**Hand-over after the visit: small robot floor sweeper**

The customer is a homeware brand that sells only online. They want a bump-and-go robot vacuum for students and small flats: it runs across a hard floor until something blocks it, then finds another way by itself. It should take up dust, hair and light dirt, and wipe the floor behind with a cloth the owner can change. They plan 200,000 a year at under 20 dollars each, so we have about 5.50 dollars ex works.

What they need:

- At most 260 mm across and 70 mm high, to pass under furniture.
- At most 550 g bare, for the parcel rate.
- At least 0.2 m/s, for one hour on a charge.
- Room for 30 g of dust. The owner empties it without tools, and can't put the container back the wrong way round. That mistake fills their returns desk today.
- Charging within 3 hours from the lead they already stock: 5 V, 1 A at most, 3.5 x 1.35 mm barrel plug, centre plus. It mustn't drive off while plugged in.
- People lean on these things: 50 N from a hand anywhere on top, 30 N on the start button, and a 30 N pull on the closed dust container.
- With the container out, the 5.6 mm child's finger probe mustn't reach the fan.
- It ships singly by parcel. After a 0.8 m drop in its carton, nothing may be loose or broken.

Our side is the usual small-appliance set-up: a toolroom, moulding presses and an assembly hall. Nearby suppliers do sheet metal, die casting, turned and headed parts, springs, rubber, foam and textiles, painting, plating, circuit boards, motors and cells.

## Design

**What the price leaves room for**

At 5.50 dollars the steering decides everything else. The usual way is two geared wheel motors, a bumper with switches, and a processor. That fits within 260 mm, but it pays for a second motor, a second gear train and the electronics. I look for one motor that drives, and also steers when the robot is stuck.

A turret does that. An upright spindle passes down through a swivelling turret and turns a cross axle with two wheels. While the wheels can roll, the turret pulls the body along. When the body is blocked the tyres slip, and the spindle's torque swings the turret until they roll again. The motor could ride in the turret, being only 34 mm long with its shaft, but the turret turns endlessly and would need sliding contacts. The motor stays in the body, and no wire enters the turret.

**Wheels, ratio and swing**

A brushed 130 motor gives 0.7 mN m at 10,500 rpm and stalls at 3.7. On 25 mm wheels, 0.2 m/s is 153 rpm, so the ratio may be 68 at most. I take 60: a one-start worm on 24 teeth, 18 on 30, and a 16-tooth pinion on a 24-tooth crown gear, all module 0.6. That gives 175 rpm and 0.23 m/s.

With the worm at 50% and the other meshes at 90%, the axle gets 0.7 × 60 × 0.5 × 0.81 = 17 mN m, or 1.4 N at the floor. Rolling and the cloth should take about half a newton. With half the weight on the tyres and a friction of 1, they slip at 2.4 N × 12.5 mm = 30 mN m. The stalled motor would give 90, so it can make them slip with torque to spare. The last stage is only 1.5 to 1, so about 20 of those 30 mN m reach the turret as swing.

Against that stands friction. The turret's neck runs on the turning spindle, so the drag from the tyres' thrust helps the swing. Only the robot's weight rubs on the fixed sleeve of the gear case, for about 2 mN m.

Worm, spindle gear, pinion and turret are acetal; cluster gear, crown gear and case are PA6. Each mesh, and the sleeve on the turret, thus pairs two different plastics. Spindle and axle run in moulded holes, 3.1 mm on 3 mm steel, because bushes would cost money at every shaft. Both are headed from wire and knurled, with a collar and shoulders where the pressed parts stop.

A hand right above the turret puts 25 N on each wheel. At the axle's 2 mm seat, 3.1 mm from the wheel's middle, that is 78 N mm and about 100 MPa. Off centre, one wheel could take nearly all of the 50 N; even 200 MPa is under the 300 or so at which cold-headed C10C yields. Two 22 mm idlers at the rear turn on 2 mm pins under screwed covers.

**Dust, air and 70 mm of height**

A driven brush would lift grit, but it needs another drive and winds up hair. The brief asks for dust, hair and light dirt, so I use air alone.

The dust tray lies flat across the robot and slides out at the side. A bin lifted out through the top would cut a large opening in the very surface that takes the hand. Above the tray sit the fan and its upright motor: the lid ends at 17.3 mm, the fan housing at 32, the motor's capacitor at 57.5 and the dome at 62. In plan, the charging board, cell, fan, turret and drive motor fill a 230 mm circle.

The impeller is 42 mm across. At an estimated 9,800 rpm its rim runs at 21.6 m/s; 1.2 × 21.6² is 560 Pa, of which I expect about a third, 180 Pa, at 1.45 L/s. The intake narrows to 53 x 6.3 mm, so the air passes at 4.3 m/s. The filter's open window is about 1,090 mm², so at 60 Pa per m/s even a clean filter takes some 80 Pa. These figures are still to be tested.

A baffle in the lid sends the air round through both ends of the tray, where dust settles before the filter. A rib in the channel and a rebate in the lid let the tray in one way only. A sprung catch holds it, with a 22 degree bevel for pushing in and a square face against pulling out. Over the inlet lies a grid with 3.8 mm gaps and a 5.4 mm eye, into which the impeller's hub dips. Through an open eye the finger probe's rounded tip would rise 2.1 mm, and the hub's nose begins after 1.3. So a 0.6 mm floor closes the eye, 0.7 mm beneath the nose.

The cloth, 40 x 104 mm, hangs by hook-and-loop tape on a plate that floats 1 mm up and down under 0.5 N of springs.

**Shell and base**

Both are ABS, 1.8 mm thick. At 2.5 mm, about 0.105 m² of wall would gain 77 g and take the estimated 480 g past 550. The thin dome needs help over the fan motor, so four ribs of the fan cover end 0.2 to 1.4 mm beneath it and lead a hand's load past the terminals.

At 200,000 a year the plastic parts are injection moulded. Screw wells, bosses, ledges and snap windows all lie along the pull, so only the worm needs a side movement in its mould. Tyres are pressed rubber, contacts are stamped, and filter, foam seal and cloth are die cut.

**Cell, charging and leads**

The motors draw 2.9 W together, 0.78 A at 3.7 V. An 18650 cell of 1,200 mAh lasts 1.5 hours new and 1.2 at 80% of its capacity. A 14500 of about 750 mAh would fall short of the hour from the start. Charging at 0.6 A takes 2 hours plus the taper, about 2.5.

A latching switch under the START key works one transistor for both motors. Its lead returns through the switch contact of the charging socket, so plugging in stops them. The key's rim lands on the switch board, which spares the switch. Even with all 30 N at mid-span, the board sees 30 × 35 / 4 = 262 N mm, or 29 MPa, where FR4 bears over 300.

A stalled motor may draw as little as 1.1 A, against a resettable fuse that is sure to trip only at 1 A, and needs more in a cold room. With the fuse alone the motor could overheat. So a comparator on the main board switches off the same transistor when either motor draws over 0.7 A for 3 seconds, and keeps it off until START is switched off and on again. Running takes 0.48 A at most, and a wall 0.8 A for only a second. On a nearly empty cell, at 2.8 V, a stalled motor still draws 1.1 × 2.8 / 3.3 = 0.93 A. Limit, delay and the motor's heat are to be checked in a stall test.

Cell, START and thermistor plugs are of different series; only the two motors, wired alike, share one. The drive lead crosses the air duct through two forks.

**Putting it together**

The drive unit is built apart. The spindle goes down through the case, then the turret, pinion, axle and cap follow from below, and the cluster gear, motor and lid from above. The base takes idlers, catch and contacts, then channel, fan, drive unit, board and cell. Then the shell comes down on seven screws driven from below, which also open it for repair. Tray and cloth follow.

**Against the brief**

- Size: met, 230 mm across and 62 high.
- Mass: met on the estimate, 480 g.
- Speed: met at 3.7 V, 0.23 m/s at the motor's rated load; at that load 0.2 takes 3.3 V, and at 2.8 V it falls to 0.16. Whether the cell still gives 3.3 V after the hour is to be measured; if not, the ratio must come down.
- One hour: 1.5 by calculation; to be tested.
- Finding another way: by calculation 20 mN m swing the turret against about 2 of friction; to be tested.
- Pick-up and wiping: to be tested. Without a brush it leaves grit, and a dirty filter soon costs suction. The owner can change the cloth, which peels off its tape.
- 30 g of dust: missed as drawn. At 0.3 g/ml it fills all of the tray's 100 ml or so and leaves no way for the air, and loose fluff needs more. The tray must become deeper or wider, and its filling is to be tested.
- Emptying without tools, one way in: met. The lid of a turned tray runs into the rib by 0.9 mm, and by 0.6 with all side play taken up.
- Charging: about 2.5 hours, to be tested. The socket is 3.5 x 1.35 mm like their plug, and 0.6 A is within the lead's 1 A; its centre pin must be wired to plus. Standing still on the lead: met.
- Hand, 50 N: the axle holds; the rest of the load's path is to be tested, above all the dome, its ribs and the spindle under an off-centre push.
- START, 30 N: met at the board; key and posts are to be tested.
- Tray, 30 N: the catch's nose sees about 5 MPa, but the front of its cover's guide near 30; to be tested.
- Finger probe: met. Its rounded tip enters the 3.8 mm gaps by 2.8 - √(2.8² - 1.9²) = 0.7 mm, half the grid's thickness, and the floor keeps it off the hub. Three bars carry a push of 5 N in the middle and give 5 × 30³ / (3 × 192 × 2,200 × 0.34) = 0.3 mm with clamped ends, less than the 0.7 mm gap. With ends free to tilt it would be four times that, and the floor would rub on the hub, though still between it and the probe; so this push is to be tested.
- Parcel drop: to be tested. If the carton gives 10 mm, the stop is at 80 g and the cell pushes with 28 N on its strap.
- Cost: not costed; it must be worked out against the 5.50 dollars before release, floor sensors included. The single drive motor, the lack of a processor and the moulded bearings serve it.

One danger remains, and it can't stay. The robot can't see stairs, and could fall on someone below: safety at an edge is missed. Floor sensors round its rim must switch off the motors' transistor before any wheel reaches an edge; their number and the stopping distance have to be worked out, and they add to the cost.

The model that follows doesn't have these sensors, and I won't release it until they are in, the tray has room for its 30 g and the stall test is passed.

design.py (build123d, millimetres) builds the pieces and their assembly, and ends with product, the parts list, where each made piece names the folder of its shop programs. Its other words: bodies: what moves as one, the first standing still; joins: how the copies of a body hold; joints: a tree, each at 0 in the pose drawn; after: joints that move first; holds_by: the pair that keeps a setting, or hand, or load; lifted: off the floor for this move; stops: copies that meet at the end of a range; couples: gears, screws, belts and cables; rolls: how it runs on the floor; springs: their two ends; cables: drawn only; order: each copy with the way it comes from, and how far; show: about six seconds of the product at work; comes_out: pulls right out; along: threaded on before the wire is fixed; limbs: a latch, tab or flap that bends as part of its piece; yearly: how many are made in a year; spec: the ratings, loads, sizes and flows of such a product; turn: leaves its place by turning; aside: pushed off its place meanwhile; drives: what moves each axis; tools: tool points with their payload. Part 1 of 3:

FILE: design.py
"""Bump-and-go floor sweeper: +x is forward, the tray and the exhaust are on the right (-y)."""

import math
from functools import cache

from build123d import *


# Moulding
WALL = 1.8  # shell and base
THIN = 1.5  # inner pieces
DRAFT = 1
DEEP_DRAFT = 0.6  # skirt, towers and seats

# Shell
BODY_R = 115
TOP_Z = 62
RIM_Z = 2
SHOULDER_R, SHOULDER_Z = 114.5, 49
RIDGE_R, RIDGE_Z = 101, 60.2
DOME_EDGE_R = 94.5
DOME_R = 1000
SHOULDER_BLEND, RIDGE_BLEND, DOME_BLEND, LIP_BLEND = 2.5, 2.5, 4, 0.5  # the last on the lips of groove and key window
DISC_R, DISC_GROOVE, DISC_GROOVE_DEEP = 74.7, 1.3, 0.8
FLUTES, FLUTE_W, FLUTE_DEEP = 3, 3.8, 0.8  # grooves across the shoulder
CHEVRON_TIP_X, CHEVRON_W, CHEVRON_SWEEP, CHEVRON_T = -11.5, 25, 19, 1.1
CHEVRON_PEGS, CHEVRON_PEG_D = [(17, 45), (17, -45)], 2.4
KEY_X, KEY_L, KEY_W, KEY_R, KEY_GAP = -56, 16.4, 22, 3.5, 0.25
OPENING_W, OPENING_Z = 54, 17.7  # for the tray
SLOTS, SLOT_W, SLOT_PITCH, SLOT_Z = 9, 3.5, 6.1, 33.5
NOTCH_W, NOTCH_Z = 16, 5.3
PORT_D, PORT_Z = 5.6, 6.9  # round the charging socket's nose

# Screws: thread-forming, 2.3 x 7 inside and 2.6 x 8 for the shell
SCREW_D, SCREW_L, PILOT_D, CLEAR_D = 2.3, 7, 1.8, 2.6
BOSS_D, EAR_D, EAR_RING = 4.8, 7.6, 1.2  # a ring under each ear drops over its boss
LEG_D, LEG_WELL_D = 8.2, 5.6
SHELL_SCREW_D, SHELL_SCREW_L, SHELL_PILOT_D, SHELL_CLEAR_D, SHELL_BOSS_D = 2.6, 8, 2.05, 2.9, 5.4
TOWER_CIRCLE_R, TOWER_ANGLES = 100, [32, 90, 157, 203, 243, 297, 328]
TOWER_D, TOWER_WELL_D, TOWER_Z = 9.6, 6.6, 38

# Base
BELLY_Z = 3
DECK_Z = BELLY_Z + WALL
BASE_R, BASE_RIM_Z = 112.5, 9.5
RAIL_Z = 6.5

# Tray
TRAY_W, TRAY_KEEL_W = 53.4, 44
TRAY_END_Y, TRAY_T = 85, 1.3
TRAY_SHOULDER_Z, TRAY_RIM_Z, LID_Z = RAIL_Z + 0.1, 14, 17.3
KEEL_END_Y = TRAY_END_Y - (TRAY_W - TRAY_KEEL_W) / 2  # stops on the base, which also carries the catch
TRAY_LEAD_IN, CATCH_OVERTRAVEL = 1.6, 0.9
GRIP_Y, FINGER_Y, FINGER_L, FINGER_W, FINGER_DEEP = -88, -72, 10, 20, 4  # ribs and finger recess underneath
CODING_Y, CODING_L, CODING_W, CODING_H = -101, 8, 1.3, 1.4  # a rib in the channel and a rebate in the lid let the tray in one way only
INTAKE_X, INTAKE_L, INTAKE_W, THROAT_Z, THROAT_LEAN = 12, 60, 13, 10.5, 24
BAFFLE_X, BAFFLE_T, BAFFLE_L = 8, 1.2, 90
LID_HOOKS_Y, LID_HOOK_W, LID_BARB_Z, LID_BARB, HOOK_BAY = [-84, 48], 6, 10, 0.7, 3.6
LID_LIP, LID_LIP_W, LID_LEAD_IN = 2, 24, 1
WINDOW_REAR_X, WINDOW_FRONT_X, WINDOW_L, WINDOW_R = -21.3, 5, 47, 5  # for the filter
FILTER_T, FILTER_LAP = 0.5, 2  # spunbond polypropylene, 60 Pa at 1 m/s

# Fan and ducts
FAN_Y = 10
ROOF_Z = 18.1  # underside of the channel's roof
FAN_FLOOR_Z = ROOF_Z + THIN
FAN_CEILING_Z = 30.5
FAN_MOTOR_Z, FAN_COLLAR_Z, CLIP_W, CLIP_BARB = 29, 40, 5.6, 1.05
DUCT_W, DUCT_END_R = 54, 112.6
VOLUTE_X, VOLUTE_Y, VOLUTE_R = -3.5, 11, 37.5
INLET_D, GUARD_BARS, GUARD_BAR_W, GUARD_PITCH, GUARD_EYE_D, GUARD_FLOOR_T = 30, 6, 1.2, 5, 5.4, 0.6  # no gap passes the child's finger probe of 5.6 mm
SEAL_W, SEAL_T, SEAL_SEAT_Z = 3, 2, ROOF_Z + 0.6  # soft open-cell polyurethane, 4 kPa: the tray's lid squeezes it by 30%, with 2 N; it is drawn free
IMPELLER_R, IMPELLER_EYE_R, IMPELLER_DISC_R, IMPELLER_T = 21, 14.5, 16.2, 1.2
BLADES, BLADE_T, BLADE_H, BLADE_SWEEP = 14, 1.2, 5.5, 38
FAN_GAP, RING_GAP, LABYRINTH_GAP = 1, 0.8, 0.5  # over the impeller, under it, and to each side of its neck
IMPELLER_TOP_Z, IMPELLER_DISH_Z = FAN_CEILING_Z - FAN_GAP, FAN_MOTOR_Z - THIN - FAN_GAP
RING_Z, RING_BORE_R = IMPELLER_TOP_Z - BLADE_H - IMPELLER_T, IMPELLER_DISC_R + 0.4  # underside of the inlet ring
PROP_Z, PROP_T, PROP_FROM_R, PROP_TO_R = 58.7, 1.7, 13, 20  # ribs round the motor, on which the dome lands under a hand
EAR_X = 33
CHANNEL_EARS_Y, FAN_EARS_Y = [-98, -38, 62], [-80, -22, 41]
SCREEN_Y, SCREEN_T, SCREEN_HOLE_L, SCREEN_HOLE_H, SCREEN_ROW = -107.4, 1.2, 5, 2.2, 3.25
FORKS, FORK_H = [(-14, -44), (16, -44)], 6

# Drive
TURRET_X, TURRET_R, TURRET_OPENING_D = 60, 22.5, 49
WHEEL_D, TYRE_W, HUB_D, WHEEL_Y, WHEEL_HUB_L = 25, 4.6, 19.6, 13.5, 6.2
AXLE_Z, TYRE_STRETCH = WHEEL_D / 2, 0.6
SHAFT_D, RUN_D, PRESS_D = 2, 2.15, 1.98  # pins and shaft ends, their running and pressed bores; knurls rise 0.05 and are not drawn
JOURNAL_D, JOURNAL_RUN_D, JOURNAL_PRESS_D = 3, 3.1, 2.98  # the same for the bodies of spindle and axle
COLLAR_D, COLLAR_T = 4.8, 1
MODULE, PRESSURE_ANGLE, THINNING = 0.6, 20, 0.08
WORM_WHEEL_TEETH, CLUSTER_TEETH, SPINDLE_TEETH, PINION_TEETH, CROWN_TEETH = 24, 18, 30, 16, 24
PINION_SHIFT, PINION_Z, PINION_L = 0.3, 17.3, 4.8
CROWN_INNER_R, CROWN_OUTER_R, CROWN_TIP_Y, CROWN_ROOT_Y, CROWN_HUB_Y = 7.1, 8.2, 4.6, 6, 3
CROWN_THINNING = 0.14  # a flank; the mesh stays free over the axle's whole end float
CROWN_END_PLAY = 0.15  # between its hub and the foot of the turret's wall, which leans in above the axle
WORM_PITCH_D, WORM_FROM, WORM_L, WORM_VENT_D = 5.4, 2.4, 11, 1.3
CAP_Z, CAP_T = 2.4, 1.2
BOX_X, BOX_Y, BOX_Z = 11.6, 10.2, 24  # the turret's gear chamber, outside
WHEEL_BAY_X = 13.7
HOOK_X, HOOK_T, HOOK_W, BARB, HOOK_PLAY = 14.4, 1.3, 7, 0.6, 0.2
AXLE_L = 2 * WHEEL_Y + WHEEL_HUB_L
NECK_D, NECK_Z, NECK_GAP, SLEEVE_D = 6, 32.6, 0.6, 10.6  # the neck runs on the spindle, clear of the sleeve
CASE_FLOOR_Z, CASE_FOOT_Z = 36, 14
GEAR_Z, GEAR_T, GEAR_HUB_L, CLUSTER_T = CASE_FLOOR_Z + 0.05 + COLLAR_T, 3, 7, 3.4
SPINDLE_L = 33.5
CLUSTER_U = MODULE * (CLUSTER_TEETH + SPINDLE_TEETH) / 2  # u and v: along x and y from the swivel axis
WORM_U = CLUSTER_U + (MODULE * WORM_WHEEL_TEETH + WORM_PITCH_D) / 2
MOTOR_V, CHAMBER_R, WINDOW_H = -10.2, 14.4, 6.6
CASE_LEGS, CASE_EARS = [(-8, 29.5), (-8, -29.5), (28, 21.5)], [(-19, 0), (8, -28), (40.6, -14), (10, 19)]
PIN_L = 16  # ISO 2338

# 130-size motor
MOTOR_D, MOTOR_FLATS, MOTOR_L, MOTOR_CAP_L = 20.1, 15.1, 25, 5
MOTOR_BOSS_D, MOTOR_BOSS_H, MOTOR_SHAFT_L = 6.1, 1.6, 9
WORM_BORE_L = MOTOR_SHAFT_L - WORM_FROM  # the shaft's end stops the worm
MOTOR_TAB_X, MOTOR_TAB_L = 6.6, 3
MOTOR_RATED, MOTOR_STALL, MOTOR_RPM = 0.0007, 0.0037, 10500  # N m, and the speed at the rated torque
WORM_Z = CASE_FLOOR_Z + 0.05 + MOTOR_FLATS / 2
CASE_CEILING_Z = 2 * WORM_Z - CASE_FLOOR_Z
WORM_WHEEL_TOP_Z = WORM_Z + 3

# Idlers
IDLER_X, IDLER_Y, IDLER_D, IDLER_W, IDLER_HUB_L = -63, 66, 22, 8, 10.4
WELL_L, WELL_W, WELL_Z, WELL_EAR_X, WELL_BLOCK_Y = 25.4, 11.2, 12, 18.8, 9.6

# Tray catch
CATCH_Y, CATCH_TRAVEL = -56, 3
CATCH_NOSE_X, CATCH_FROM_X, CATCH_TO_X, CATCH_SEAT_X = 24.7, 29.2, 57, 45
CATCH_W, CATCH_FLANGE_W, CATCH_NOSE_W, CATCH_MID_Z, CATCH_TOP_Z = 7.4, 14, 6, 6.8, 11
CATCH_RAMP, CATCH_LAND = 22, 0.8  # the nose's lead-in, to the tray's way, and the flat at its tip
PAD_X, PAD_L, PAD_W = 42.5, 15, 10
CATCH_SPRING_D, CATCH_SPRING_WIRE, CATCH_SPRING_L, CATCH_SPRING_FREE = 4, 0.45, 16, 20.5
CATCH_EARS = [(38, CATCH_Y - 12.5), (59, CATCH_Y + 12.5)]
CATCH_COVER_Z = CATCH_TOP_Z + 0.2

# Mop: a plate that floats in a recess of the base, pressed down with 0.5 N
MOP_X, MOP_L, MOP_W, MOP_R, MOP_T, TAPE_T = -63, 40, 104, 3, 1.5, 1
MOP_PLATE_T, MOP_FLOAT, MOP_PLAY = 1.2, 1, 0.5  # it floats so far up and down
MOP_PLATE_Z = MOP_T + TAPE_T
MOP_BACK_Z = MOP_PLATE_Z + MOP_PLATE_T
MOP_ROOF_Z = MOP_BACK_Z + MOP_FLOAT
MOP_SPRING_Y, MOP_SPRING_D, MOP_SPRING_WIRE, MOP_SPRING_L, MOP_SPRING_FREE = 45.3, 4, 0.25, 10, 13.5
MOP_TOWER_W, MOP_TOWER_Z = 7.6, MOP_BACK_Z + MOP_SPRING_L + THIN
MOP_HOOK_Y, MOP_HOOK_T, MOP_HOOK_W, MOP_BARB, MOP_HOOK_BEND = MOP_SPRING_Y + MOP_TOWER_W / 2 + 0.4, 1.3, 5, 1.4, 5

# 18650 cell and its trough
TROUGH_FLOOR_Z = MOP_ROOF_Z + WALL
CELL_X, CELL_Z, CELL_D, CELL_L = -63, 16.2, 18.4, 65
CONTACT_Y, CONTACT_T, CONTACT_W, CONTACT_TOP, CONTACT_TAB_W, CONTACT_TAB_TOP = 36.5, 0.4, 18.4, 5, 4, 12
CONTACT_HOLE_D, CONTACT_HOLE_AT, CONTACT_CORNER_R, DIMPLE_D, DIMPLE_H = 1.5, 9.5, 0.8, 2.4, 1
CELL_SPRING_D, CELL_SPRING_WIRE, CELL_SPRING_FREE = 5.6, 0.5, 11
CELL_SPRING_L = 2 * CONTACT_Y - DIMPLE_H - CELL_L
TROUGH_W, TROUGH_Z = 18.8, 18.7
STRAP_W, STRAP_EAR_X, STRAP_FOOT_Z = 22, 15.8, 17.7
BAY_Z = CELL_Z + (TROUGH_W - CELL_D) / 2  # axis of the bay; the 18650 cell lies on its floor
STRAP_Z = BAY_Z + TROUGH_W / 2
BEAD_D, BEAD_L, BEAD_Z = 2.4, 5, CELL_Z + CELL_D / 2

# Boards, in the product's x and y
BOARD_T, BOARD_HOLE_D = 1.6, 2.5
JACK_AXIS, JACK_W, JACK_H, JACK_L, JACK_FRONT = 3.6, 6.4, 6.5, 11.5, 10.8  # 3.5 x 1.35 barrel socket
JACK_TAB_W, JACK_TAB_T, JACK_TAB_L, JACK_SLOT_L, JACK_SLOT_W = 1.6, 0.3, 3, 2, 0.8
JACK_TABS = [(0, 0, 0), (0, -5, 0), (3.3, -2.5, 90)]  # centre pin, sleeve, switch: x, y, angle
JACK_FACE_X, JACK_NOSE_D, JACK_NOSE_L, JACK_BORE_D = -112.6, 5, 2.2, 3.8
MAIN_BOARD_Z = PORT_Z + JACK_AXIS
MAIN_BOARD_OUTLINE = [(-83.6, -27), (-83.6, 27), (-108, 27), (-111.6, 12), (-111.6, -12), (-108, -27)]
MAIN_BOARD_HOLES = [(-103.5, 22.5), (-103.5, -22.5)]
LAMPS = [(-107.5, 8.5), (-107.5, -8.5)]
PH = dict(pitch=2, pin=0.5, hole=0.75, wide=5.9, deep=4.5, high=6, mated=8)  # JST PH, 2 A; its pins are drawn in the middle
XH = dict(pitch=2.5, pin=0.64, hole=1, wide=7.4, deep=5.75, high=7, mated=9.8)  # JST XH, likewise
ZH = dict(pitch=1.5, pin=0.45, hole=0.73, wide=4.5, deep=3.5, high=4.5, mated=5.6)  # JST ZH, likewise
VH = dict(pitch=3.96, pin=1.14, hole=1.7, wide=7.9, deep=8.5, high=9.4, mated=16.5)  # JST VH, 10 A; its latch is not drawn
CELL_SOCKET = (-89, 0)
FAN_SOCKET, BEAD_SOCKET, KEY_SOCKET, DRIVE_SOCKET = [(-87.5, y) for y in (21, 11, -11, -21)]
LEAD_SOCKETS = [FAN_SOCKET, DRIVE_SOCKET]
SOCKETS = [(CELL_SOCKET, VH), (KEY_SOCKET, XH), (BEAD_SOCKET, ZH), (FAN_SOCKET, PH), (DRIVE_SOCKET, PH)]  # only the motors, which are wired alike, share a series
SWITCH_W, SWITCH_H, SWITCH_OUT, SWITCH_STEM, SWITCH_TRAVEL, SWITCH_LATCH = 8.5, 8.2, 12.5, 3.3, 2.5, 1.5
SWITCH_PITCH, SWITCH_ROW, SWITCH_HOLE_D, SWITCH_GRIP = 2.5, 5, 0.9, 1.6
KEY_HUB_Z, KEY_FLANGE_T = 54.3, 1.2
SWITCH_Z = KEY_HUB_Z + SWITCH_GRIP - SWITCH_OUT
KEY_FOOT_Z = SWITCH_Z + SWITCH_TRAVEL  # the key's rim stops on the board, so the stem takes no more than its spring's force
KEY_GUIDE_Z = KEY_FOOT_Z + KEY_FLANGE_T + 0.35  # clear of the flange, so that the switch comes right out
SWITCH_BOARD_L, SWITCH_BOARD_W, SWITCH_BOARD_HOLE_Y = 21, 43, 17.5
SWITCH_WIRES, SWITCH_WIRE_HOLE_D = [(-7.5, -15), (-7.5, -18)], 1


def polar(r, angle):
    return r * math.cos(math.radians(angle)), r * math.sin(math.radians(angle))


def lean(height, draft=DRAFT):
    return height * math.tan(math.radians(draft))


def dome_z(r, depth=0):
    return TOP_Z - depth - DOME_R + math.sqrt(DOME_R**2 - r**2)


KEY_TAPER = lean(dome_z(KEY_X) - KEY_FOOT_Z, DEEP_DRAFT)  # key and guide widen so much toward the foot
TOWERS = [polar(TOWER_CIRCLE_R, angle) for angle in TOWER_ANGLES]
CHANNEL_EARS = [(side * EAR_X, y) for y in CHANNEL_EARS_Y for side in (1, -1)]
FAN_EARS = [(side * EAR_X, y) for y in FAN_EARS_Y for side in (1, -1)]
CASE_FEET = [(TURRET_X + u, v) for u, v in CASE_LEGS]
IDLERS = [(IDLER_X, IDLER_Y), (IDLER_X, -IDLER_Y)]
WELL_EARS = [(WELL_EAR_X, 0), (-WELL_EAR_X, 0)]
IDLER_EARS = [(x + dx, y) for x, y in IDLERS for dx, _ in WELL_EARS]
STRAP_LEGS = [(STRAP_EAR_X, 0), (-STRAP_EAR_X, 0)]
STRAP_FEET = [(CELL_X + x, y) for x, y in STRAP_LEGS]
MOP_TOWERS = [(MOP_X, side * MOP_SPRING_Y) for side in (1, -1)]
SWITCH_BOARD_HOLES = [(0, SWITCH_BOARD_HOLE_Y), (0, -SWITCH_BOARD_HOLE_Y)]
SWITCH_POSTS = [(KEY_X + x, y) for x, y in SWITCH_BOARD_HOLES]
JACK_PLACE = Plane((JACK_FACE_X + JACK_FRONT, 0, MAIN_BOARD_Z), x_dir=(0, 1, 0), z_dir=(0, 0, -1)).location
ON = (Align.CENTER, Align.CENTER, Align.MIN)
CUT = Mode.SUBTRACT


# Outlines and drafted features that the pieces share


def oblong(x0, x1, y0, y1, r=0, within=None):
    """A rectangle with corners of radius r, cut to a circle about the middle if within is its radius."""
    with BuildSketch() as outline:
        with Locations(((x0 + x1) / 2, (y0 + y1) / 2)):
            RectangleRounded(abs(x1 - x0), abs(y1 - y0), r) if r else Rectangle(abs(x1 - x0), abs(y1 - y0))
        if within:
            Circle(within, mode=Mode.INTERSECT)
    return outline.sketch


def centred(x, y, length, width, r=0):
    return oblong(x - length / 2, x + length / 2, y - width / 2, y + width / 2, r)


def figure(points, r=0):
    with BuildSketch() as outline:
        Polygon(*points, align=None)
        if r:
            fillet(outline.vertices(), r)
    return outline.sketch


def tabs(places, toward, width=EAR_D):
    """Round-ended tabs from each place to the point that toward gives for it."""
    with BuildSketch() as outline:
        for place in places:
            a, b = Vector(place), Vector(toward(*place))
            with Locations((a + b) / 2):
                SlotCenterToCenter((b - a).length, width, rotation=math.degrees(math.atan2((b - a).Y, (b - a).X)))
    return outline.sketch


def rise(outline, z0, z1, mode=Mode.ADD, draft=DRAFT):
    """Extrudes an outline from z0 to z1, up or down; it narrows toward z1 by the draft."""
    prism = extrude(outline, abs(z1 - z0), dir=(0, 0, 1), taper=draft, mode=Mode.PRIVATE)
    add((prism if z1 > z0 else prism.mirror(Plane.XY)).moved(Location((0, 0, z0))), mode=mode)


def pegs(places, d, z0, z1, mode=Mode.ADD, draft=DRAFT):
    """Round posts or holes, d across at z0, that narrow toward z1 by the draft."""
    high = abs(z1 - z0)
    with Locations(*[Location((x, y, z0), (0 if z1 > z0 else 180, 0, 0)) for x, y in places]):
        if draft:
            Cone(d / 2, d / 2 - lean(high, draft), high, align=ON, mode=mode)
        else:
            Cylinder(d / 2, high, align=ON, mode=mode)


def bores(places, d, z0, z1, lead_in=0.3, draft=0):
    """Pin holes from z0 to z1, with a lead-in at z0."""
    pegs(places, d, z0, z1, CUT, draft)
    pegs(places, d + 2 * lead_in, z0, z0 + math.copysign(lead_in + 0.1, z1 - z0), CUT, 45)


def bosses(places, z0, z1, d=BOSS_D, pilot=PILOT_D):
    """Screw bosses from the wall at z0 up to their face at z1, cored a little into the wall."""
    pegs(places, d + 2 * lean(abs(z1 - z0), DEEP_DRAFT), z0, z1, draft=DEEP_DRAFT)
    bores(places, pilot, z1, z0 - 0.5, draft=DEEP_DRAFT)


def ears(places, z):
    """Screw holes in a plate that lies at z, each with a ring beneath that locates on its boss."""
    pegs(places, EAR_D - 0.2, z, z - EAR_RING, draft=0)
    pegs(places, BOSS_D + 0.4, z - EAR_RING, z, CUT, 5)
    pegs(places, CLEAR_D, z, z + THIN, CUT, 0)


def legs(places, z0, z1):
    """Hollow legs under a plate that lies at z0; the screw sits on the floor of each, at z1."""
    pegs(places, LEG_D, z0, z1, draft=DEEP_DRAFT)
    pegs(places, LEG_WELL_D, z0 + THIN, z1 + THIN, CUT, DEEP_DRAFT)
    ears(places, z1)


def turned(points, mode=Mode.ADD):
    """Revolves a section of (radius, z) points about z."""
    with BuildSketch(Plane.XZ) as section:
        Polygon(*points, align=None)
    revolve(section.sketch, Axis.Z, mode=mode)


def along_y(points, y0, y1, mode=Mode.ADD):
    """Extrudes a section of (x, z) points from y0 to y1."""
    with BuildSketch(Plane.XZ.offset(-y0)) as section:
        Polygon(*points, align=None)
    extrude(section.sketch, y1 - y0, dir=(0, 1, 0), mode=mode)


def along_x(points, x0, x1, mode=Mode.ADD):
    """Extrudes a section of (y, z) points from x0 to x1."""
    with BuildSketch(Plane.YZ.offset(x0)) as section:
        Polygon(*points, align=None)
    extrude(section.sketch, x1 - x0, dir=(1, 0, 0), mode=mode)


def rod_y(x, z, d, y0, y1, mode=CUT):
    with Locations(Location((x, y0, z), (-90, 0, 0))):
        Cylinder(d / 2, y1 - y0, align=ON, mode=mode)


# Shell, chevron and key


def dome(depth):
    """All that lies deeper than depth under the dome."""
    with BuildPart() as below:
        with Locations((0, 0, TOP_Z - depth - DOME_R)):
            Sphere(DOME_R, rotation=(0, 90, 0))
        pegs([(0, 0)], 2 * RIDGE_R - 8, OPENING_Z, TOP_Z + 5, Mode.INTERSECT, 0)
    return below.part


def above_dome(outline, depth):
    """All that lies inside an outline and less than depth under the dome."""
    with BuildPart() as above:
        rise(outline, SHOULDER_Z, TOP_Z + 3, draft=0)
        add(dome(depth), mode=CUT)
    return above.part


def chevron_outline(grow=0):
    span = DISC_R + 10
    rear = CHEVRON_TIP_X - grow / math.cos(math.radians(CHEVRON_SWEEP))
    front = 2 * CHEVRON_TIP_X + CHEVRON_W - rear
    sweep = lean(span, CHEVRON_SWEEP)
    with BuildSketch() as outline:
        Polygon((rear, 0), (rear + sweep, -span), (front + sweep, -span), (front, 0), (front + sweep, span), (rear + sweep, span), align=None)
        Circle(DISC_R + grow, mode=Mode.INTERSECT)
    return outline.sketch


def shell_body(depth=0):
    """The shell's outside as a solid, or the room that lies a wall's depth inside it."""
    ridge, foot = Vector(RIDGE_R - 0.15 * depth, RIDGE_Z - 1.18 * depth), Vector(DOME_EDGE_R, dome_z(DOME_EDGE_R, depth))
    foot += (foot - ridge) * 0.3
    with BuildPart() as body:
        with BuildSketch(Plane.XZ) as section:
            Polygon((0, RIM_Z), (BODY_R - depth, RIM_Z), (SHOULDER_R - depth, SHOULDER_Z - 0.47 * depth), ridge, foot, (0, foot.Y), align=None)
            for corner, blend in (ridge, RIDGE_BLEND), (Vector(SHOULDER_R, SHOULDER_Z), SHOULDER_BLEND):
                fillet(section.vertices().sort_by_distance(corner)[0], 1 if depth else blend)
        revolve(axis=Axis.Z)
        add(dome(depth))
    return body.part


def rings(part, *radii):
    """The edges of the top that run round the middle at these radii."""
    return [e for e in part.edges() if (e @ 0.5).Z > SHOULDER_Z and any(all(abs(math.hypot((e @ t).X, (e @ t).Y) - r) < 0.25 for t in (0, 0.4, 0.7)) for r in radii)]


def key_outline(grow=0):
    return centred(KEY_X, 0, KEY_L + 2 * grow, KEY_W + 2 * grow, KEY_R + grow)


def arch(half, z0, z1, r):
    """A gate in the skirt, open below and drafted, with its upper corners rounded."""
    top = half - lean(z1 - z0, DEEP_DRAFT)
    with BuildSketch(Plane.XZ) as outline:
        Polygon((-half, z0), (half, z0), (top, z1), (-top, z1), align=None)
        fillet(outline.vertices().group_by(Axis.Y)[-1], r)
    return outline.sketch


@cache
def shell_skin():
    """The outside with its grooves, the chevron's recess and the key's window."""
    slope = Vector(SHOULDER_R - RIDGE_R, 0, SHOULDER_Z - RIDGE_Z).normalized()
    with BuildPart() as skin:
        add(shell_body())
        z, outer = dome_z(DISC_R), DISC_R + DISC_GROOVE
        fillet(rings(skin, DOME_EDGE_R), DOME_BLEND)
        turned([(DISC_R - 0.15, z + 0.5), (DISC_R + 0.3, z - DISC_GROOVE_DEEP), (outer - 0.3, z - DISC_GROOVE_DEEP), (outer + 0.15, z + 0.5)], CUT)
        fillet([e for e in rings(skin, DISC_R, outer) if (e @ 0.5).Z > z - DISC_GROOVE_DEEP / 2], LIP_BLEND)
        rise(key_outline(KEY_GAP + KEY_TAPER), KEY_FOOT_Z, TOP_Z + 1, CUT, DEEP_DRAFT)
        fillet([e for e in skin.edges(Select.LAST) if e.bounding_box().min.Z > KEY_HUB_Z and e.bounding_box().size.Y < 2 * KEY_W], LIP_BLEND)
        add(above_dome(chevron_outline(0.1), CHEVRON_T), mode=CUT)
        with BuildSketch(Plane(Vector(RIDGE_R, 0, RIDGE_Z) - slope * 3, x_dir=(0, 1, 0), z_dir=slope)) as flute:
            Polygon((-FLUTE_W / 2 + 0.4, -FLUTE_DEEP), (FLUTE_W / 2 - 0.4, -FLUTE_DEEP), (FLUTE_W / 2 + 0.4, FLUTE_DEEP), (-FLUTE_W / 2 - 0.4, FLUTE_DEEP), align=None)
        groove = extrude(flute.sketch, 24, dir=slope, mode=Mode.PRIVATE)
        with PolarLocations(0, FLUTES):
            add(groove, mode=CUT)
    return skin.part


def make_shell():
    with BuildPart() as room:
        add(shell_body(WALL))
        add(above_dome(chevron_outline(WALL), CHEVRON_T + WALL - 0.2), mode=CUT)  # the wall follows the recess
        z, outer = dome_z(DISC_R, WALL), DISC_R + DISC_GROOVE
        turned([(DISC_R - 3, z + 0.6), (DISC_R - 0.3, z - 0.6), (outer + 0.3, z - 0.7), (outer + 3, z + 0.2)], CUT)  # and the groove
        rise(key_outline(KEY_GAP + THIN - 0.1), TOP_Z, KEY_GUIDE_Z, CUT, DEEP_DRAFT)  # guide for the key
        pegs(TOWERS, SHELL_BOSS_D + 0.6, RIDGE_Z, TOWER_Z, CUT, DEEP_DRAFT)
        pegs(SWITCH_POSTS, BOSS_D + 0.4, TOP_Z, SWITCH_Z, CUT, DEEP_DRAFT)
        with Locations(*[Rotation(0, 0, angle) for angle in TOWER_ANGLES]):
            rise(oblong(TOWER_CIRCLE_R + 2, BODY_R, -0.7, 0.7), RIDGE_Z, TOWER_Z + 4, CUT, DEEP_DRAFT)  # ribs from boss to skirt
    with BuildPart() as shell:
        add(shell_skin())
        add(room.part, mode=CUT)
        bores(TOWERS, SHELL_PILOT_D, TOWER_Z, RIDGE_Z - 3, draft=DEEP_DRAFT)
        bores(SWITCH_POSTS, PILOT_D, SWITCH_Z, TOP_Z - 3.6, draft=DEEP_DRAFT)
        pegs(CHEVRON_PEGS, CHEVRON_PEG_D + 0.2, TOP_Z, TOP_Z - 6, CUT, 0)
        extrude(arch(OPENING_W / 2 + 0.15, RIM_Z - 1, OPENING_Z, 0.3).moved(Location((0, -BODY_R + 8, 0))), 10, dir=(0, -1, 0), mode=CUT)
        slot = extrude(arch(SLOT_W / 2 + 0.1, OPENING_Z - 1, SLOT_Z, 1.3), 10, dir=(0, -1, 0), mode=Mode.PRIVATE)
        with Locations((0, -BODY_R + 8)), GridLocations(SLOT_PITCH, 0, SLOTS, 1):
            add(slot, mode=CUT)
        for gate in arch(NOTCH_W / 2, RIM_Z - 1, NOTCH_Z, 0.3), arch(PORT_D / 2 + 0.05, NOTCH_Z - 1, PORT_Z + PORT_D / 2, PORT_D / 2 - 0.1):
            extrude(gate.moved(Location((-BODY_R + 4, 0, 0), (0, 0, 90))), 6, dir=(-1, 0, 0), mode=CUT)
    return shell.part


def make_chevron():
    with BuildPart() as chevron:
        add(above_dome(chevron_outline(-0.1), CHEVRON_T))
        add(dome(0.05), mode=Mode.INTERSECT)
        z = dome_z(math.hypot(*CHEVRON_PEGS[0]), CHEVRON_T)
        pegs(CHEVRON_PEGS, CHEVRON_PEG_D, z + 0.4, z - 2.2, draft=2)
    return chevron.part


def make_start_key():
    """A deep cup over the switch; its sides run in the shell's guide."""
    with BuildPart() as hollow:
        rise(key_outline(KEY_TAPER - THIN), KEY_FOOT_Z, TOP_Z, draft=DEEP_DRAFT)
        add(dome(0.3 + THIN), mode=Mode.INTERSECT)
        rise(centred(KEY_X, 0, SWITCH_STEM + 2.4, SWITCH_STEM + 2.4, 0.8), TOP_Z, KEY_HUB_Z, CUT, DEEP_DRAFT)
    with BuildPart() as key:
        rise(key_outline(KEY_TAPER), KEY_FOOT_Z, TOP_Z, draft=DEEP_DRAFT)
        add(dome(0.3), mode=Mode.INTERSECT)
        fillet(key.faces().sort_by(Axis.Z)[-1].edges(), LIP_BLEND)
        rise(key_outline(1.3), KEY_FOOT_Z, KEY_FOOT_Z + KEY_FLANGE_T, draft=0)
        add(hollow.part, mode=CUT)
        socket = SWITCH_STEM - 0.06
        rise(centred(KEY_X, 0, socket, socket), KEY_HUB_Z, KEY_HUB_Z + SWITCH_GRIP, CUT, 0)
        rise(centred(KEY_X, 0, socket + 0.5, socket + 0.5), KEY_HUB_Z, KEY_HUB_Z + 0.35, CUT, 45)
        rise(centred(KEY_X, 0, socket, socket / 2), KEY_HUB_Z + SWITCH_GRIP, KEY_HUB_Z + 4.4, CUT)
    return key.part


# Base and what it carries


def mop_outline(grow=0):
    return centred(MOP_X, 0, MOP_L + 2 * grow, MOP_W + 2 * grow, MOP_R + grow)


def make_base():
    middle, turret = [(0, 0)], [(TURRET_X, 0)]
    keel, keel_end = TRAY_KEEL_W / 2 + 0.3, KEEL_END_Y + 0.03
    with BuildPart() as lugs:  # flush with the skirt, at the tray and at the charging port
        turned([(BASE_R - 1.4, RIM_Z), (BODY_R, RIM_Z), (BODY_R, BELLY_Z), (BODY_R - 0.1, RAIL_Z), (BASE_R - 1.3, RAIL_Z), (BASE_R - 1.4, BELLY_Z)])
        with BuildPart(mode=Mode.INTERSECT):
            for z in RIM_Z, RAIL_Z:
                rise(oblong(-OPENING_W / 2 + 0.15, OPENING_W / 2 - 0.15, -BODY_R - 1, -100), BELLY_Z, z)
            rise(oblong(-BODY_R - 1, -100, -NOTCH_W / 2 + 0.2, NOTCH_W / 2 - 0.2), RIM_Z, NOTCH_Z - 0.1, draft=0)
    with BuildPart() as base:
        pegs(middle, 2 * BASE_R, BELLY_Z, BASE_RIM_Z)
        pegs(middle, 2 * (BASE_R - THIN), BASE_RIM_Z, DECK_Z, CUT)
        rise(oblong(-DUCT_W / 2 - 2.2, DUCT_W / 2 + 2.2, -BODY_R, -100), BASE_RIM_Z, DECK_Z, CUT)
        add(lugs.part)

        # Ledges on which the tray slides
        rise(oblong(-keel - WALL, keel + WALL, -BODY_R - 5, keel_end + WALL, 4, BASE_R - 0.5), DECK_Z, RAIL_Z, draft=0)
        rise(oblong(-keel - 0.08, keel + 0.08, -BODY_R - 10, keel_end, 2), RAIL_Z, RIM_Z, CUT)
        for x in -20, 20:
            rise(oblong(x - 0.6, x + 0.6, TRAY_END_Y + LID_LIP + 3, BODY_R, within=BASE_R - 0.7), DECK_Z, BASE_RIM_Z - 1)

        # Towers for the shell's screws
        with Locations(*[Rotation(0, 0, angle) for angle in TOWER_ANGLES]):
            rise(oblong(TOWER_CIRCLE_R + 4, BASE_R - 0.7, -0.6, 0.6), DECK_Z, BASE_RIM_Z - 1)
        pegs(TOWERS, TOWER_D, DECK_Z, TOWER_Z + THIN, draft=DEEP_DRAFT)
        pegs(TOWERS, TOWER_WELL_D, BELLY_Z, TOWER_Z - WALL, CUT, DEEP_DRAFT)
        pegs(TOWERS, SHELL_BOSS_D + 1, TOWER_Z + THIN, TOWER_Z, CUT, 13)
        pegs(TOWERS, SHELL_CLEAR_D, TOWER_Z - WALL, TOWER_Z, CUT, 0)

        # Rimmed opening for the turret
        pegs(turret, TURRET_OPENING_D + 2 * WALL, BELLY_Z, CASE_FOOT_Z - 2)
        pegs(turret, TURRET_OPENING_D + 2 * WALL, BELLY_Z, RIM_Z, draft=20)
        pegs(turret, TURRET_OPENING_D + 0.2, CASE_FOOT_Z - 2, RIM_Z, CUT)

        # Idler wells
        with Locations(*IDLERS):
            rise(centred(0, 0, WELL_L + 3.4, WELL_W + 3.4, 1.5), DECK_Z, WELL_Z)
            rise(centred(0, 0, WALL, 2 * WELL_BLOCK_Y), DECK_Z, WELL_Z)  # end stops for the pin
            rise(centred(0, 0, WELL_L, WELL_W), WELL_Z, BELLY_Z, CUT)
            rise(centred(0, 0, RUN_D, PIN_L + 0.3), WELL_Z, WELL_Z - RUN_D, CUT, 0)

        # Recess for the mop; its springs stand in two towers, and its hooks reach over them
        rise(mop_outline(MOP_PLAY + WALL), DECK_Z, TROUGH_FLOOR_Z, draft=0)
        rise(mop_outline(MOP_PLAY), BELLY_Z, MOP_ROOF_Z, CUT, 0)
        with Locations(*MOP_TOWERS):
            rise(centred(0, 0, MOP_TOWER_W, MOP_TOWER_W, 1.2), TROUGH_FLOOR_Z, MOP_TOWER_Z, draft=DEEP_DRAFT)
        bores(MOP_TOWERS, MOP_SPRING_D + 0.8, MOP_ROOF_Z, MOP_TOWER_Z - THIN, draft=DRAFT)
        for side in 1, -1:
            rise(oblong(MOP_X - MOP_HOOK_W / 2 - 0.25, MOP_X + MOP_HOOK_W / 2 + 0.25, side * (MOP_SPRING_Y + MOP_TOWER_W / 2), side * MOP_W / 2), MOP_ROOF_Z, TROUGH_FLOOR_Z, CUT, 0)

        # Cell trough, with cradles and seats for the contacts. The plus dimple lies 0.6 behind two shoulders, so a reversed cell makes no contact
        back = CONTACT_Y + CONTACT_T
        with Locations(*[Location((CELL_X, 0, 0), (0, 0, angle)) for angle in (0, 180)]):
            rise(oblong(TROUGH_W / 2, TROUGH_W / 2 + THIN, -back - 2, back + 2), DECK_Z, TROUGH_Z, draft=DEEP_DRAFT)
            for side in 1, -1:
                rise(oblong(side * 5.5, side * (TROUGH_W / 2 + 0.7), CONTACT_Y - 1.7, CONTACT_Y - 0.1), DECK_Z, TROUGH_Z - 0.5, draft=DEEP_DRAFT)
            rise(oblong(-5.5, 5.5, back, back + 1.7), DECK_Z, CELL_Z + 4, draft=DEEP_DRAFT)
            rise(oblong(-0.7, 0.7, back + 1, back + 5), DECK_Z, CELL_Z, draft=DEEP_DRAFT)
        with BuildPart():
            for y in -18, 22:
                rise(centred(CELL_X, y, TROUGH_W + 1, 1.4), DECK_Z, CELL_Z - 5.5)
            rod_y(CELL_X, BAY_Z, TROUGH_W, -CONTACT_Y, CONTACT_Y)

        # Window for the catch
        rise(centred(PAD_X + CATCH_TRAVEL / 2, CATCH_Y, PAD_L + CATCH_TRAVEL, PAD_W + 0.5, 1), DECK_Z, BELLY_Z, CUT, 0)

        # Pocket for the charging socket, and windows for the lamps
        pocket = oblong(JACK_FACE_X - 0.3, JACK_FACE_X + JACK_L + 0.5, -JACK_W / 2 - 0.5, JACK_W / 2 + 0.6)
        rise(oblong(-BASE_R, JACK_FACE_X + JACK_L + 2, -JACK_W / 2 - 2, JACK_W / 2 + 2), BELLY_Z, RIM_Z, draft=0)
        rise(pocket, DECK_Z + 1, MAIN_BOARD_Z - JACK_H - 0.3, CUT, 0)
        rise(oblong(-BODY_R, -BASE_R + 3, -JACK_W / 2 - 0.7, JACK_W / 2 + 0.8), BASE_RIM_Z, NOTCH_Z - 0.1, CUT)
        with Locations(Location((-BODY_R - 1, 0, PORT_Z), (0, 90, 0))):
            Cylinder(PORT_D / 2, 4, align=ON, mode=CUT)
        pegs(LAMPS, 2.5, DECK_Z, BELLY_Z, CUT, 0)
        rise(centred(CELL_SOCKET[0] + 3.5, 0, 1.5, 30), DECK_Z, MAIN_BOARD_Z)  # bears the board under its plugs

        for places, z in (CHANNEL_EARS, ROOF_Z), (CASE_FEET, CASE_FOOT_Z), (IDLER_EARS, WELL_Z), (CATCH_EARS, CATCH_COVER_Z), (MAIN_BOARD_HOLES, MAIN_BOARD_Z):
            bosses(places, DECK_Z, z)
        bosses(STRAP_FEET, TROUGH_FLOOR_Z, STRAP_FOOT_Z)
    return base.part


def make_idler():
    r, half = IDLER_D / 2, IDLER_W / 2
    with BuildPart() as idler:
        with BuildSketch(Plane.XZ):
            with BuildLine():
                side = [(r - 0.6, half), (r - 1.9, half), (r - 2, 0.8), (2.5, 0.8), (2.4, IDLER_HUB_L / 2), (RUN_D / 2 + 0.3, IDLER_HUB_L / 2), (RUN_D / 2, IDLER_HUB_L / 2 - 0.3)]
                Polyline(*side, *[(x, -z) for x, z in reversed(side)])
                ThreePointArc((r - 0.6, -half), (r, 0), (r - 0.6, half))  # crowned tread
            make_face()
        revolve(axis=Axis.Z)
    return idler.part


def idler_hump(wall):
    with BuildPart() as hump:
        rod_y(0, IDLER_D / 2, WELL_L + 2 * wall, -WELL_W, WELL_W, Mode.ADD)
        rise(centred(0, 0, 2 * WELL_L, WELL_W + 2 * wall), WELL_Z, WELL_Z + IDLER_D, Mode.INTERSECT)
        fillet([e for e in hump.edges() if e.geom_type != GeomType.LINE], 1 + wall)
    return hump.part


def make_idler_cover():
    with BuildPart() as cover:
        rise(centred(0, 0, WELL_L + 5, 2 * WELL_BLOCK_Y, 3), WELL_Z, WELL_Z + THIN, draft=0)
        rise(tabs(WELL_EARS, lambda x, y: (0, 0)), WELL_Z, WELL_Z + THIN, draft=0)
        add(idler_hump(THIN))
        add(idler_hump(0), mode=CUT)
        ears(WELL_EARS, WELL_Z)
    return cover.part


def make_tray_catch():
    half, nose = CATCH_W / 2, CATCH_NOSE_W / 2
    with BuildPart() as catch:
        rise(oblong(CATCH_FROM_X, CATCH_TO_X, -CATCH_FLANGE_W / 2, CATCH_FLANGE_W / 2, 1), CATCH_MID_Z, DECK_Z + 0.05, draft=0)
        rise(centred(PAD_X, 0, PAD_L, PAD_W, 1), DECK_Z + 0.05, BELLY_Z + 0.5, draft=0)
        with Locations((PAD_X, 0)), GridLocations(2.4, 0, 6, 1):
            rise(centred(0, 0, 1.2, PAD_W - 2), BELLY_Z + 0.5, BELLY_Z - 0.1, draft=10)  # grip
        bevel = CATCH_NOSE_X + lean(CATCH_NOSE_W - CATCH_LAND, CATCH_RAMP)  # the tray pushes the nose aside on its way in
        rise(figure([(CATCH_NOSE_X, nose), (CATCH_NOSE_X, nose - CATCH_LAND), (bevel, -nose), (CATCH_FROM_X, -nose), (CATCH_FROM_X, -half), (CATCH_TO_X, -half), (CATCH_TO_X, half), (CATCH_FROM_X, half), (CATCH_FROM_X, nose)]), CATCH_MID_Z, CATCH_TOP_Z)
        width = CATCH_SPRING_D + 0.5
        rise(oblong(CATCH_SEAT_X - 0.04, CATCH_TO_X + 1, -width / 2, width / 2), CATCH_TOP_Z, CATCH_MID_Z, CUT)
        rise(oblong(CATCH_FROM_X + THIN, CATCH_SEAT_X - THIN, -width / 2, width / 2, 0.8), CATCH_TOP_Z, DECK_Z + THIN, CUT)
        rise(oblong(bevel + 0.3, CATCH_FROM_X + 3, -0.8, nose - THIN, 0.8), CATCH_TOP_Z, CATCH_MID_Z + THIN, CUT)
    return catch.part


def make_catch_cover():
    seat, half = CATCH_SEAT_X + CATCH_SPRING_L, CATCH_W / 2 + 0.2
    end = seat + 3
    places = [(x, y - CATCH_Y) for x, y in CATCH_EARS]
    with BuildPart() as cover:
        rise(oblong(CATCH_FROM_X, CATCH_TO_X - 5, -CATCH_FLANGE_W / 2 - 1, CATCH_FLANGE_W / 2 + 1, 1), CATCH_COVER_Z, CATCH_COVER_Z + THIN, draft=0)
        rise(oblong(CATCH_FROM_X + 5, end, -half - THIN, half + THIN, 1), CATCH_COVER_Z, CATCH_COVER_Z + THIN, draft=0)
        rise(tabs(places, lambda x, y: (x, 0)), CATCH_COVER_Z, CATCH_COVER_Z + THIN, draft=0)
        for side in 1, -1:  # guides
            rise(oblong(CATCH_FROM_X + 1, end - 1, side * half, side * (half + THIN - 0.1)), CATCH_COVER_Z, CATCH_MID_Z + 0.2)
        rise(oblong(seat - 0.04, seat + THIN, -half - 0.7, half + 0.7), CATCH_COVER_Z, CATCH_MID_Z - 0.6, draft=DEEP_DRAFT)  # seat of the spring
        ears(places, CATCH_COVER_Z)
    return cover.part


def coil(outer, wire, length):
    with BuildPart() as spring:
        Cylinder(outer / 2, length, align=ON)
        Cylinder(outer / 2 - wire, length, align=ON, mode=CUT)
    return spring.part


def make_catch_spring():
    return coil(CATCH_SPRING_D, CATCH_SPRING_WIRE, CATCH_SPRING_L)


def make_cell_spring():
    return coil(CELL_SPRING_D, CELL_SPRING_WIRE, CELL_SPRING_L)


def make_mop_spring():
    return coil(MOP_SPRING_D, MOP_SPRING_WIRE, MOP_SPRING_L)


def contact_corners():
    half, tab, foot = CONTACT_W / 2, CONTACT_TAB_W / 2, TROUGH_FLOOR_Z - CELL_Z
    side = [(half, foot), (half, CONTACT_TOP), (tab, CONTACT_TOP), (tab, CONTACT_TAB_TOP)]
    return side + [(-x, y) for x, y in reversed(side)]


def make_cell_contact():
    with BuildPart() as contact:
        extrude(figure(contact_corners(), CONTACT_CORNER_R), CONTACT_T)
        pegs([(0, 0)], DIMPLE_D + 2 * DIMPLE_H, CONTACT_T, CONTACT_T + DIMPLE_H, draft=45)  # meets the cell's button, or centres the spring
        pegs([(0, 0)], DIMPLE_D + 2 * DIMPLE_H, 0, DIMPLE_H, CUT, 45)
        pegs([(0, CONTACT_HOLE_AT)], CONTACT_HOLE_D, 0, CONTACT_T, CUT, 0)
    return contact.part


def make_cell_strap():
    with BuildPart() as strap:
        rise(centred(0, 0, TROUGH_W + 3, STRAP_W, 2), STRAP_Z, STRAP_Z + THIN, draft=0)
        rise(tabs(STRAP_LEGS, lambda x, y: (0, 0), LEG_D + 0.4), STRAP_Z, STRAP_Z + THIN, draft=0)
        with BuildPart():  # saddles
            for y in -8, 8:
                for side in 1, -1:
                    rise(oblong(side * 3.5, side * 8, y - 0.6, y + 0.6), STRAP_Z, STRAP_Z - 2.8, draft=0)
            rod_y(0, BAY_Z, TROUGH_W, -STRAP_W, STRAP_W)
        legs(STRAP_LEGS, STRAP_Z, STRAP_FOOT_Z)
        pegs([(0, 0)], BEAD_D + 2.6, STRAP_Z + THIN, BEAD_Z + BEAD_L - 1)  # holds the thermistor against the cell
        bores([(0, 0)], BEAD_D + 0.1, BEAD_Z + BEAD_L - 1, STRAP_Z)
    return strap.part


def make_mop_plate():
    face, back, ledge = MOP_HOOK_Y, MOP_HOOK_Y + MOP_HOOK_T, MOP_TOWER_Z + MOP_FLOAT
    hook = [(face - 0.1, MOP_BACK_Z), (back, MOP_BACK_Z), (back - 0.2, ledge + 2.8), (face + 0.1, ledge + 2.8), (face - MOP_BARB, ledge + 0.4), (face - MOP_BARB, ledge), (face + 0.02, ledge)]
    with BuildPart() as plate:
        rise(mop_outline(), MOP_PLATE_Z, MOP_BACK_Z, draft=5)
        pegs(MOP_TOWERS, MOP_SPRING_D - 2 * MOP_SPRING_WIRE - 0.2, MOP_BACK_Z, MOP_BACK_Z + 2.5, draft=10)  # spigots for the springs
        for side in 1, -1:
            with BuildPart():
                along_x([(side * y, z) for y, z in hook], MOP_X - MOP_HOOK_W / 2, MOP_X + MOP_HOOK_W / 2)
                rise(centred(MOP_X, 0, MOP_HOOK_W, 2 * MOP_W), MOP_BACK_Z, ledge + 3, Mode.INTERSECT, DEEP_DRAFT)
            rise(oblong(MOP_X - MOP_HOOK_W / 2 - 0.5, MOP_X + MOP_HOOK_W / 2 + 0.5, side * (face - 1.8), side * (face - 0.1)), MOP_PLATE_Z, MOP_BACK_Z, CUT, 0)  # window under the barb
    return plate.part


def make_mop_cloth():
    with BuildPart() as cloth:
        extrude(centred(0, 0, MOP_L, MOP_W, MOP_R), MOP_T)
    return cloth.part


# Dust tray


def tray_outline(width, inset=0, end_r=BODY_R):
    """The tray seen from above; its outer end follows the skirt."""
    half = width / 2 - inset
    return oblong(-half, half, -BODY_R - 10, TRAY_END_Y - TRAY_W / 2 + half, max(4 - TRAY_W / 2 + half, 2), end_r - inset)


def intake(wall=0):
    """The throat above the floor slot, with its wall or without."""
    with BuildPart() as throat:
        rise(centred(INTAKE_X, 0, INTAKE_W + 2 * wall, INTAKE_L + 2 * wall, 4 + wall), BELLY_Z, THROAT_Z, draft=THROAT_LEAN)
    return throat.part


def hook_bays(wall=0):
    """Where the tray's wall steps in round the lid's hooks, so that their windows don't open into the dust."""
    with BuildSketch() as outline:
        with Locations(*[(side * TRAY_W / 2, y) for side in (1, -1) for y in LID_HOOKS_Y]):
            RectangleRounded(2 * (HOOK_BAY + wall), LID_HOOK_W + 2.4 + 2 * wall, 0.5 + wall)
    return outline.sketch


def hook_pockets():
    with BuildPart() as pockets:
        rise(hook_bays() & tray_outline(TRAY_W, TRAY_T), TRAY_RIM_Z, TRAY_SHOULDER_Z)
    return pockets.part


def cut_lead_in(wall=0):
    """The ramp under the tray's leading end, which lifts it onto the ledges."""
    y, z = KEEL_END_Y + 0.1 - wall / 4, TRAY_SHOULDER_Z + wall
    slope = TRAY_LEAD_IN / (TRAY_END_Y - KEEL_END_Y)
    along_x([(y, z), (y + 6, z + 6 * slope), (y + 6, z - 1), (y, z - 1)], -TRAY_W, TRAY_W, CUT)


def finger_recess(wall=0):
    with BuildPart() as recess:
        rise(centred(0, FINGER_Y, FINGER_W + 2 * wall, FINGER_L + 2 * wall, 3 + wall), BELLY_Z, BELLY_Z + FINGER_DEEP + wall, draft=2)
    return recess.part

@cache
def tray_room():
    step = TRAY_SHOULDER_Z + TRAY_T
    with BuildPart() as room:
        rise(tray_outline(TRAY_W, TRAY_T), TRAY_RIM_Z, step)
        rise(tray_outline(TRAY_KEEL_W, TRAY_T, BODY_R - 0.3), step, BELLY_Z + TRAY_T)
        cut_lead_in(TRAY_T)
        add(intake(TRAY_T + 0.1), mode=CUT)
        add(finger_recess(TRAY_T), mode=CUT)
        rise(oblong(CATCH_NOSE_X - 0.3 - TRAY_T, TRAY_W, CATCH_Y - CATCH_NOSE_W / 2 - 0.6 - TRAY_T, CATCH_Y + CATCH_NOSE_W / 2 + CATCH_OVERTRAVEL + TRAY_T), step, CATCH_TOP_Z + 1.5, CUT)
        rise(hook_bays(TRAY_T), step, TRAY_RIM_Z, CUT)
    return room.part


def make_tray():
    with BuildPart() as tray:
        rise(tray_outline(TRAY_W, 0, BODY_R + 2), TRAY_RIM_Z, TRAY_SHOULDER_Z)
        rise(tray_outline(TRAY_KEEL_W, 0, BODY_R + 2), TRAY_SHOULDER_Z, BELLY_Z)
        pegs([(0, 0)], 2 * BODY_R, TRAY_RIM_Z, RIM_Z, Mode.INTERSECT)  # its outer end is one face, flush with the skirt
        cut_lead_in()
        add(finger_recess(), mode=CUT)
        add(tray_room(), mode=CUT)
        add(hook_pockets(), mode=CUT)
        add(intake(), mode=CUT)
        rise(centred(INTAKE_X - INTAKE_W / 2 - 1.5, 0, 1.6, INTAKE_L + 10), BELLY_Z, RIM_Z, draft=10)  # scraper lip behind the slot
        with Locations((0, GRIP_Y)), GridLocations(0, 2.6, 1, 7):
            rise(centred(0, 0, 18, 1.3), BELLY_Z, BELLY_Z - 0.6, draft=10)  # grip
        rise(figure([(-9, -98), (0, -106), (9, -98)]), BELLY_Z, BELLY_Z - 0.6, draft=0)
        rise(oblong(CATCH_NOSE_X - 0.35, TRAY_W, CATCH_Y - CATCH_NOSE_W / 2 - 0.6, CATCH_Y + CATCH_NOSE_W / 2 + CATCH_OVERTRAVEL), TRAY_SHOULDER_Z, CATCH_TOP_Z + 0.3, CUT)  # pocket for the catch
        for side in 1, -1:
            for y in LID_HOOKS_Y:  # windows for the lid's barbs
                rise(oblong(side * (TRAY_W / 2 - TRAY_T - 0.3), side * TRAY_W, y - LID_HOOK_W / 2 - 0.4, y + LID_HOOK_W / 2 + 0.4), TRAY_SHOULDER_Z, LID_BARB_Z + 0.05, CUT)
    return tray.part


def lid_room():
    with BuildPart() as room:
        rise(tray_outline(TRAY_W, TRAY_T + 1.3), TRAY_RIM_Z - 1.2, LID_Z - TRAY_T + 0.1)
        rise(hook_bays(TRAY_T + 1.3), LID_Z - TRAY_T + 0.1, TRAY_RIM_Z - 1.2, CUT)
    return room.part


def window_outline(grow=0):
    """The filter's window, about the fan's axis."""
    return oblong(WINDOW_REAR_X - grow, WINDOW_FRONT_X + grow, -WINDOW_L / 2 - grow, WINDOW_L / 2 + grow, WINDOW_R + grow)


def make_tray_lid():
    under, face = LID_Z - TRAY_T + 0.1, TRAY_W / 2 - TRAY_T - 0.2
    with BuildPart() as lid:
        rise(tray_outline(TRAY_W), TRAY_RIM_Z, LID_Z)
        rise(tray_outline(TRAY_W, TRAY_T + 0.12), TRAY_RIM_Z, TRAY_RIM_Z - 1.2, draft=5)
        rise(hook_bays(TRAY_T + 0.22), TRAY_RIM_Z - 1.2, TRAY_RIM_Z, CUT, 5)
        add(lid_room(), mode=CUT)
        rise(hook_bays(), TRAY_RIM_Z, under, CUT)
        tip = face + LID_BARB  # the barb slopes both ways: a thumb under the lip lifts the lid off
        hook = [(face - 1.2, under), (face - 1.1, LID_BARB_Z - 2.3), (face - 0.2, LID_BARB_Z - 2.3), (tip, LID_BARB_Z - 1), (tip, LID_BARB_Z - 0.6), (face, LID_BARB_Z), (face - 0.1, under)]
        for side in 1, -1:
            for y in LID_HOOKS_Y:
                y0, y1 = y - LID_HOOK_W / 2, y + LID_HOOK_W / 2
                rise(oblong(side * (face - 0.1), side * TRAY_W, y0 - 1.1, y1 + 1.1), under, LID_Z, CUT, 0)
                with BuildPart():
                    along_y([(side * x, z) for x, z in hook], y0, y1)
                    rise(centred(0, y, 2 * TRAY_W, LID_HOOK_W), under, LID_BARB_Z - 3, Mode.INTERSECT)
        rise(centred(0, TRAY_END_Y, LID_LIP_W, 2 * LID_LIP, 1.5), TRAY_RIM_Z, TRAY_RIM_Z + THIN, draft=0)  # lip
        with BuildSketch(Plane.YZ):  # ramp that runs in under the foam seal
            Polygon((TRAY_END_Y, LID_Z - LID_LEAD_IN), (TRAY_END_Y, LID_Z), (TRAY_END_Y - 2 * LID_LEAD_IN, LID_Z), align=None)
        extrude(amount=TRAY_W, both=True, mode=CUT)
        rise(oblong(-TRAY_W, CODING_W - TRAY_W / 2, CODING_Y - 2, TRAY_END_Y + 1), LID_Z, LID_Z - CODING_H, CUT, 0)
        # The baffle stands on the throat's rear lip and beside its ends: the air goes round it through both ends of the tray, and leaves its dust there
        with BuildPart():
            rise(centred(BAFFLE_X, 0, BAFFLE_T + 0.1, BAFFLE_L), under, BELLY_Z + TRAY_T + 0.5, draft=DEEP_DRAFT)
            rise(centred(BAFFLE_X, 0, INTAKE_W, INTAKE_L + 2 * TRAY_T + 1.4), BELLY_Z, THROAT_Z + 0.3, CUT, THROAT_LEAN)
        with BuildSketch(Plane.XY.offset(under)):
            with Locations((0, FAN_Y)):
                add(window_outline())
            with Locations(((WINDOW_REAR_X + WINDOW_FRONT_X) / 2, FAN_Y)), GridLocations((WINDOW_FRONT_X - WINDOW_REAR_X) / 3, 0, 2, 1):
                Rectangle(TRAY_T, WINDOW_L + 2, mode=CUT)  # bars behind the filter
        extrude(amount=TRAY_T, mode=CUT)
    return lid.part


def make_filter():
    with BuildPart() as cloth:
        extrude(window_outline(FILTER_LAP), FILTER_T)
    return cloth.part


# Fan


def duct_outline(inset=0, end_r=DUCT_END_R):
    """The fan housing and the duct from it to the skirt."""
    with BuildSketch() as outline:
        add(oblong(-DUCT_W / 2 + inset, DUCT_W / 2 - inset, -BODY_R - 10, 0, within=end_r))
        with Locations((VOLUTE_X, VOLUTE_Y)):
            Circle(VOLUTE_R - inset)
    return outline.sketch


def tongue_outline(width):
    """The wall that cuts the air off the impeller, from the duct's side inward."""
    with BuildSketch() as outline:
        with BuildLine(mode=Mode.PRIVATE) as middle:
            ThreePointArc(*[Vector(0, FAN_Y) + Vector(polar(r, angle)) for r, angle in ((33.7, -39.5), (27.8, -56), (IMPELLER_R + 4, -78))])
        SlotArc(middle.line.edge(), width)
    return outline.sketch


def screen_ribs(z0, z1):
    for x in -18, 18:
        for side in 1, -1:
            rise(centred(x, SCREEN_Y + side * (SCREEN_T / 2 + 0.7), 4, 1.2), z0, z1, draft=0)


def seal_corners(grow=0):
    """Round the filter's window and the fan's inlet, about the fan's axis: x, y and the corner's radius."""
    rear, front, half = WINDOW_REAR_X - 0.2 - grow, INLET_D / 2 + 1.3 + grow, WINDOW_L / 2 + 0.2 + grow
    return [(rear, -half, WINDOW_R + grow), (front, -half, 15 + grow), (front, half, 15 + grow), (rear, half, WINDOW_R + grow)]


def seal_outline(grow=0):
    with BuildSketch() as outline:
        for corners, mode in (seal_corners(SEAL_W + grow), Mode.ADD), (seal_corners(-grow), CUT):
            with BuildSketch(mode=mode) as edge:
                Polygon(*[(x, y) for x, y, _ in corners], align=None)
                for x, y, r in corners:
                    fillet(edge.vertices().sort_by_distance((x, y))[0], r)
    return outline.sketch


def make_inlet_seal():
    with BuildPart() as seal:
        extrude(seal_outline(), SEAL_T)
    return seal.part
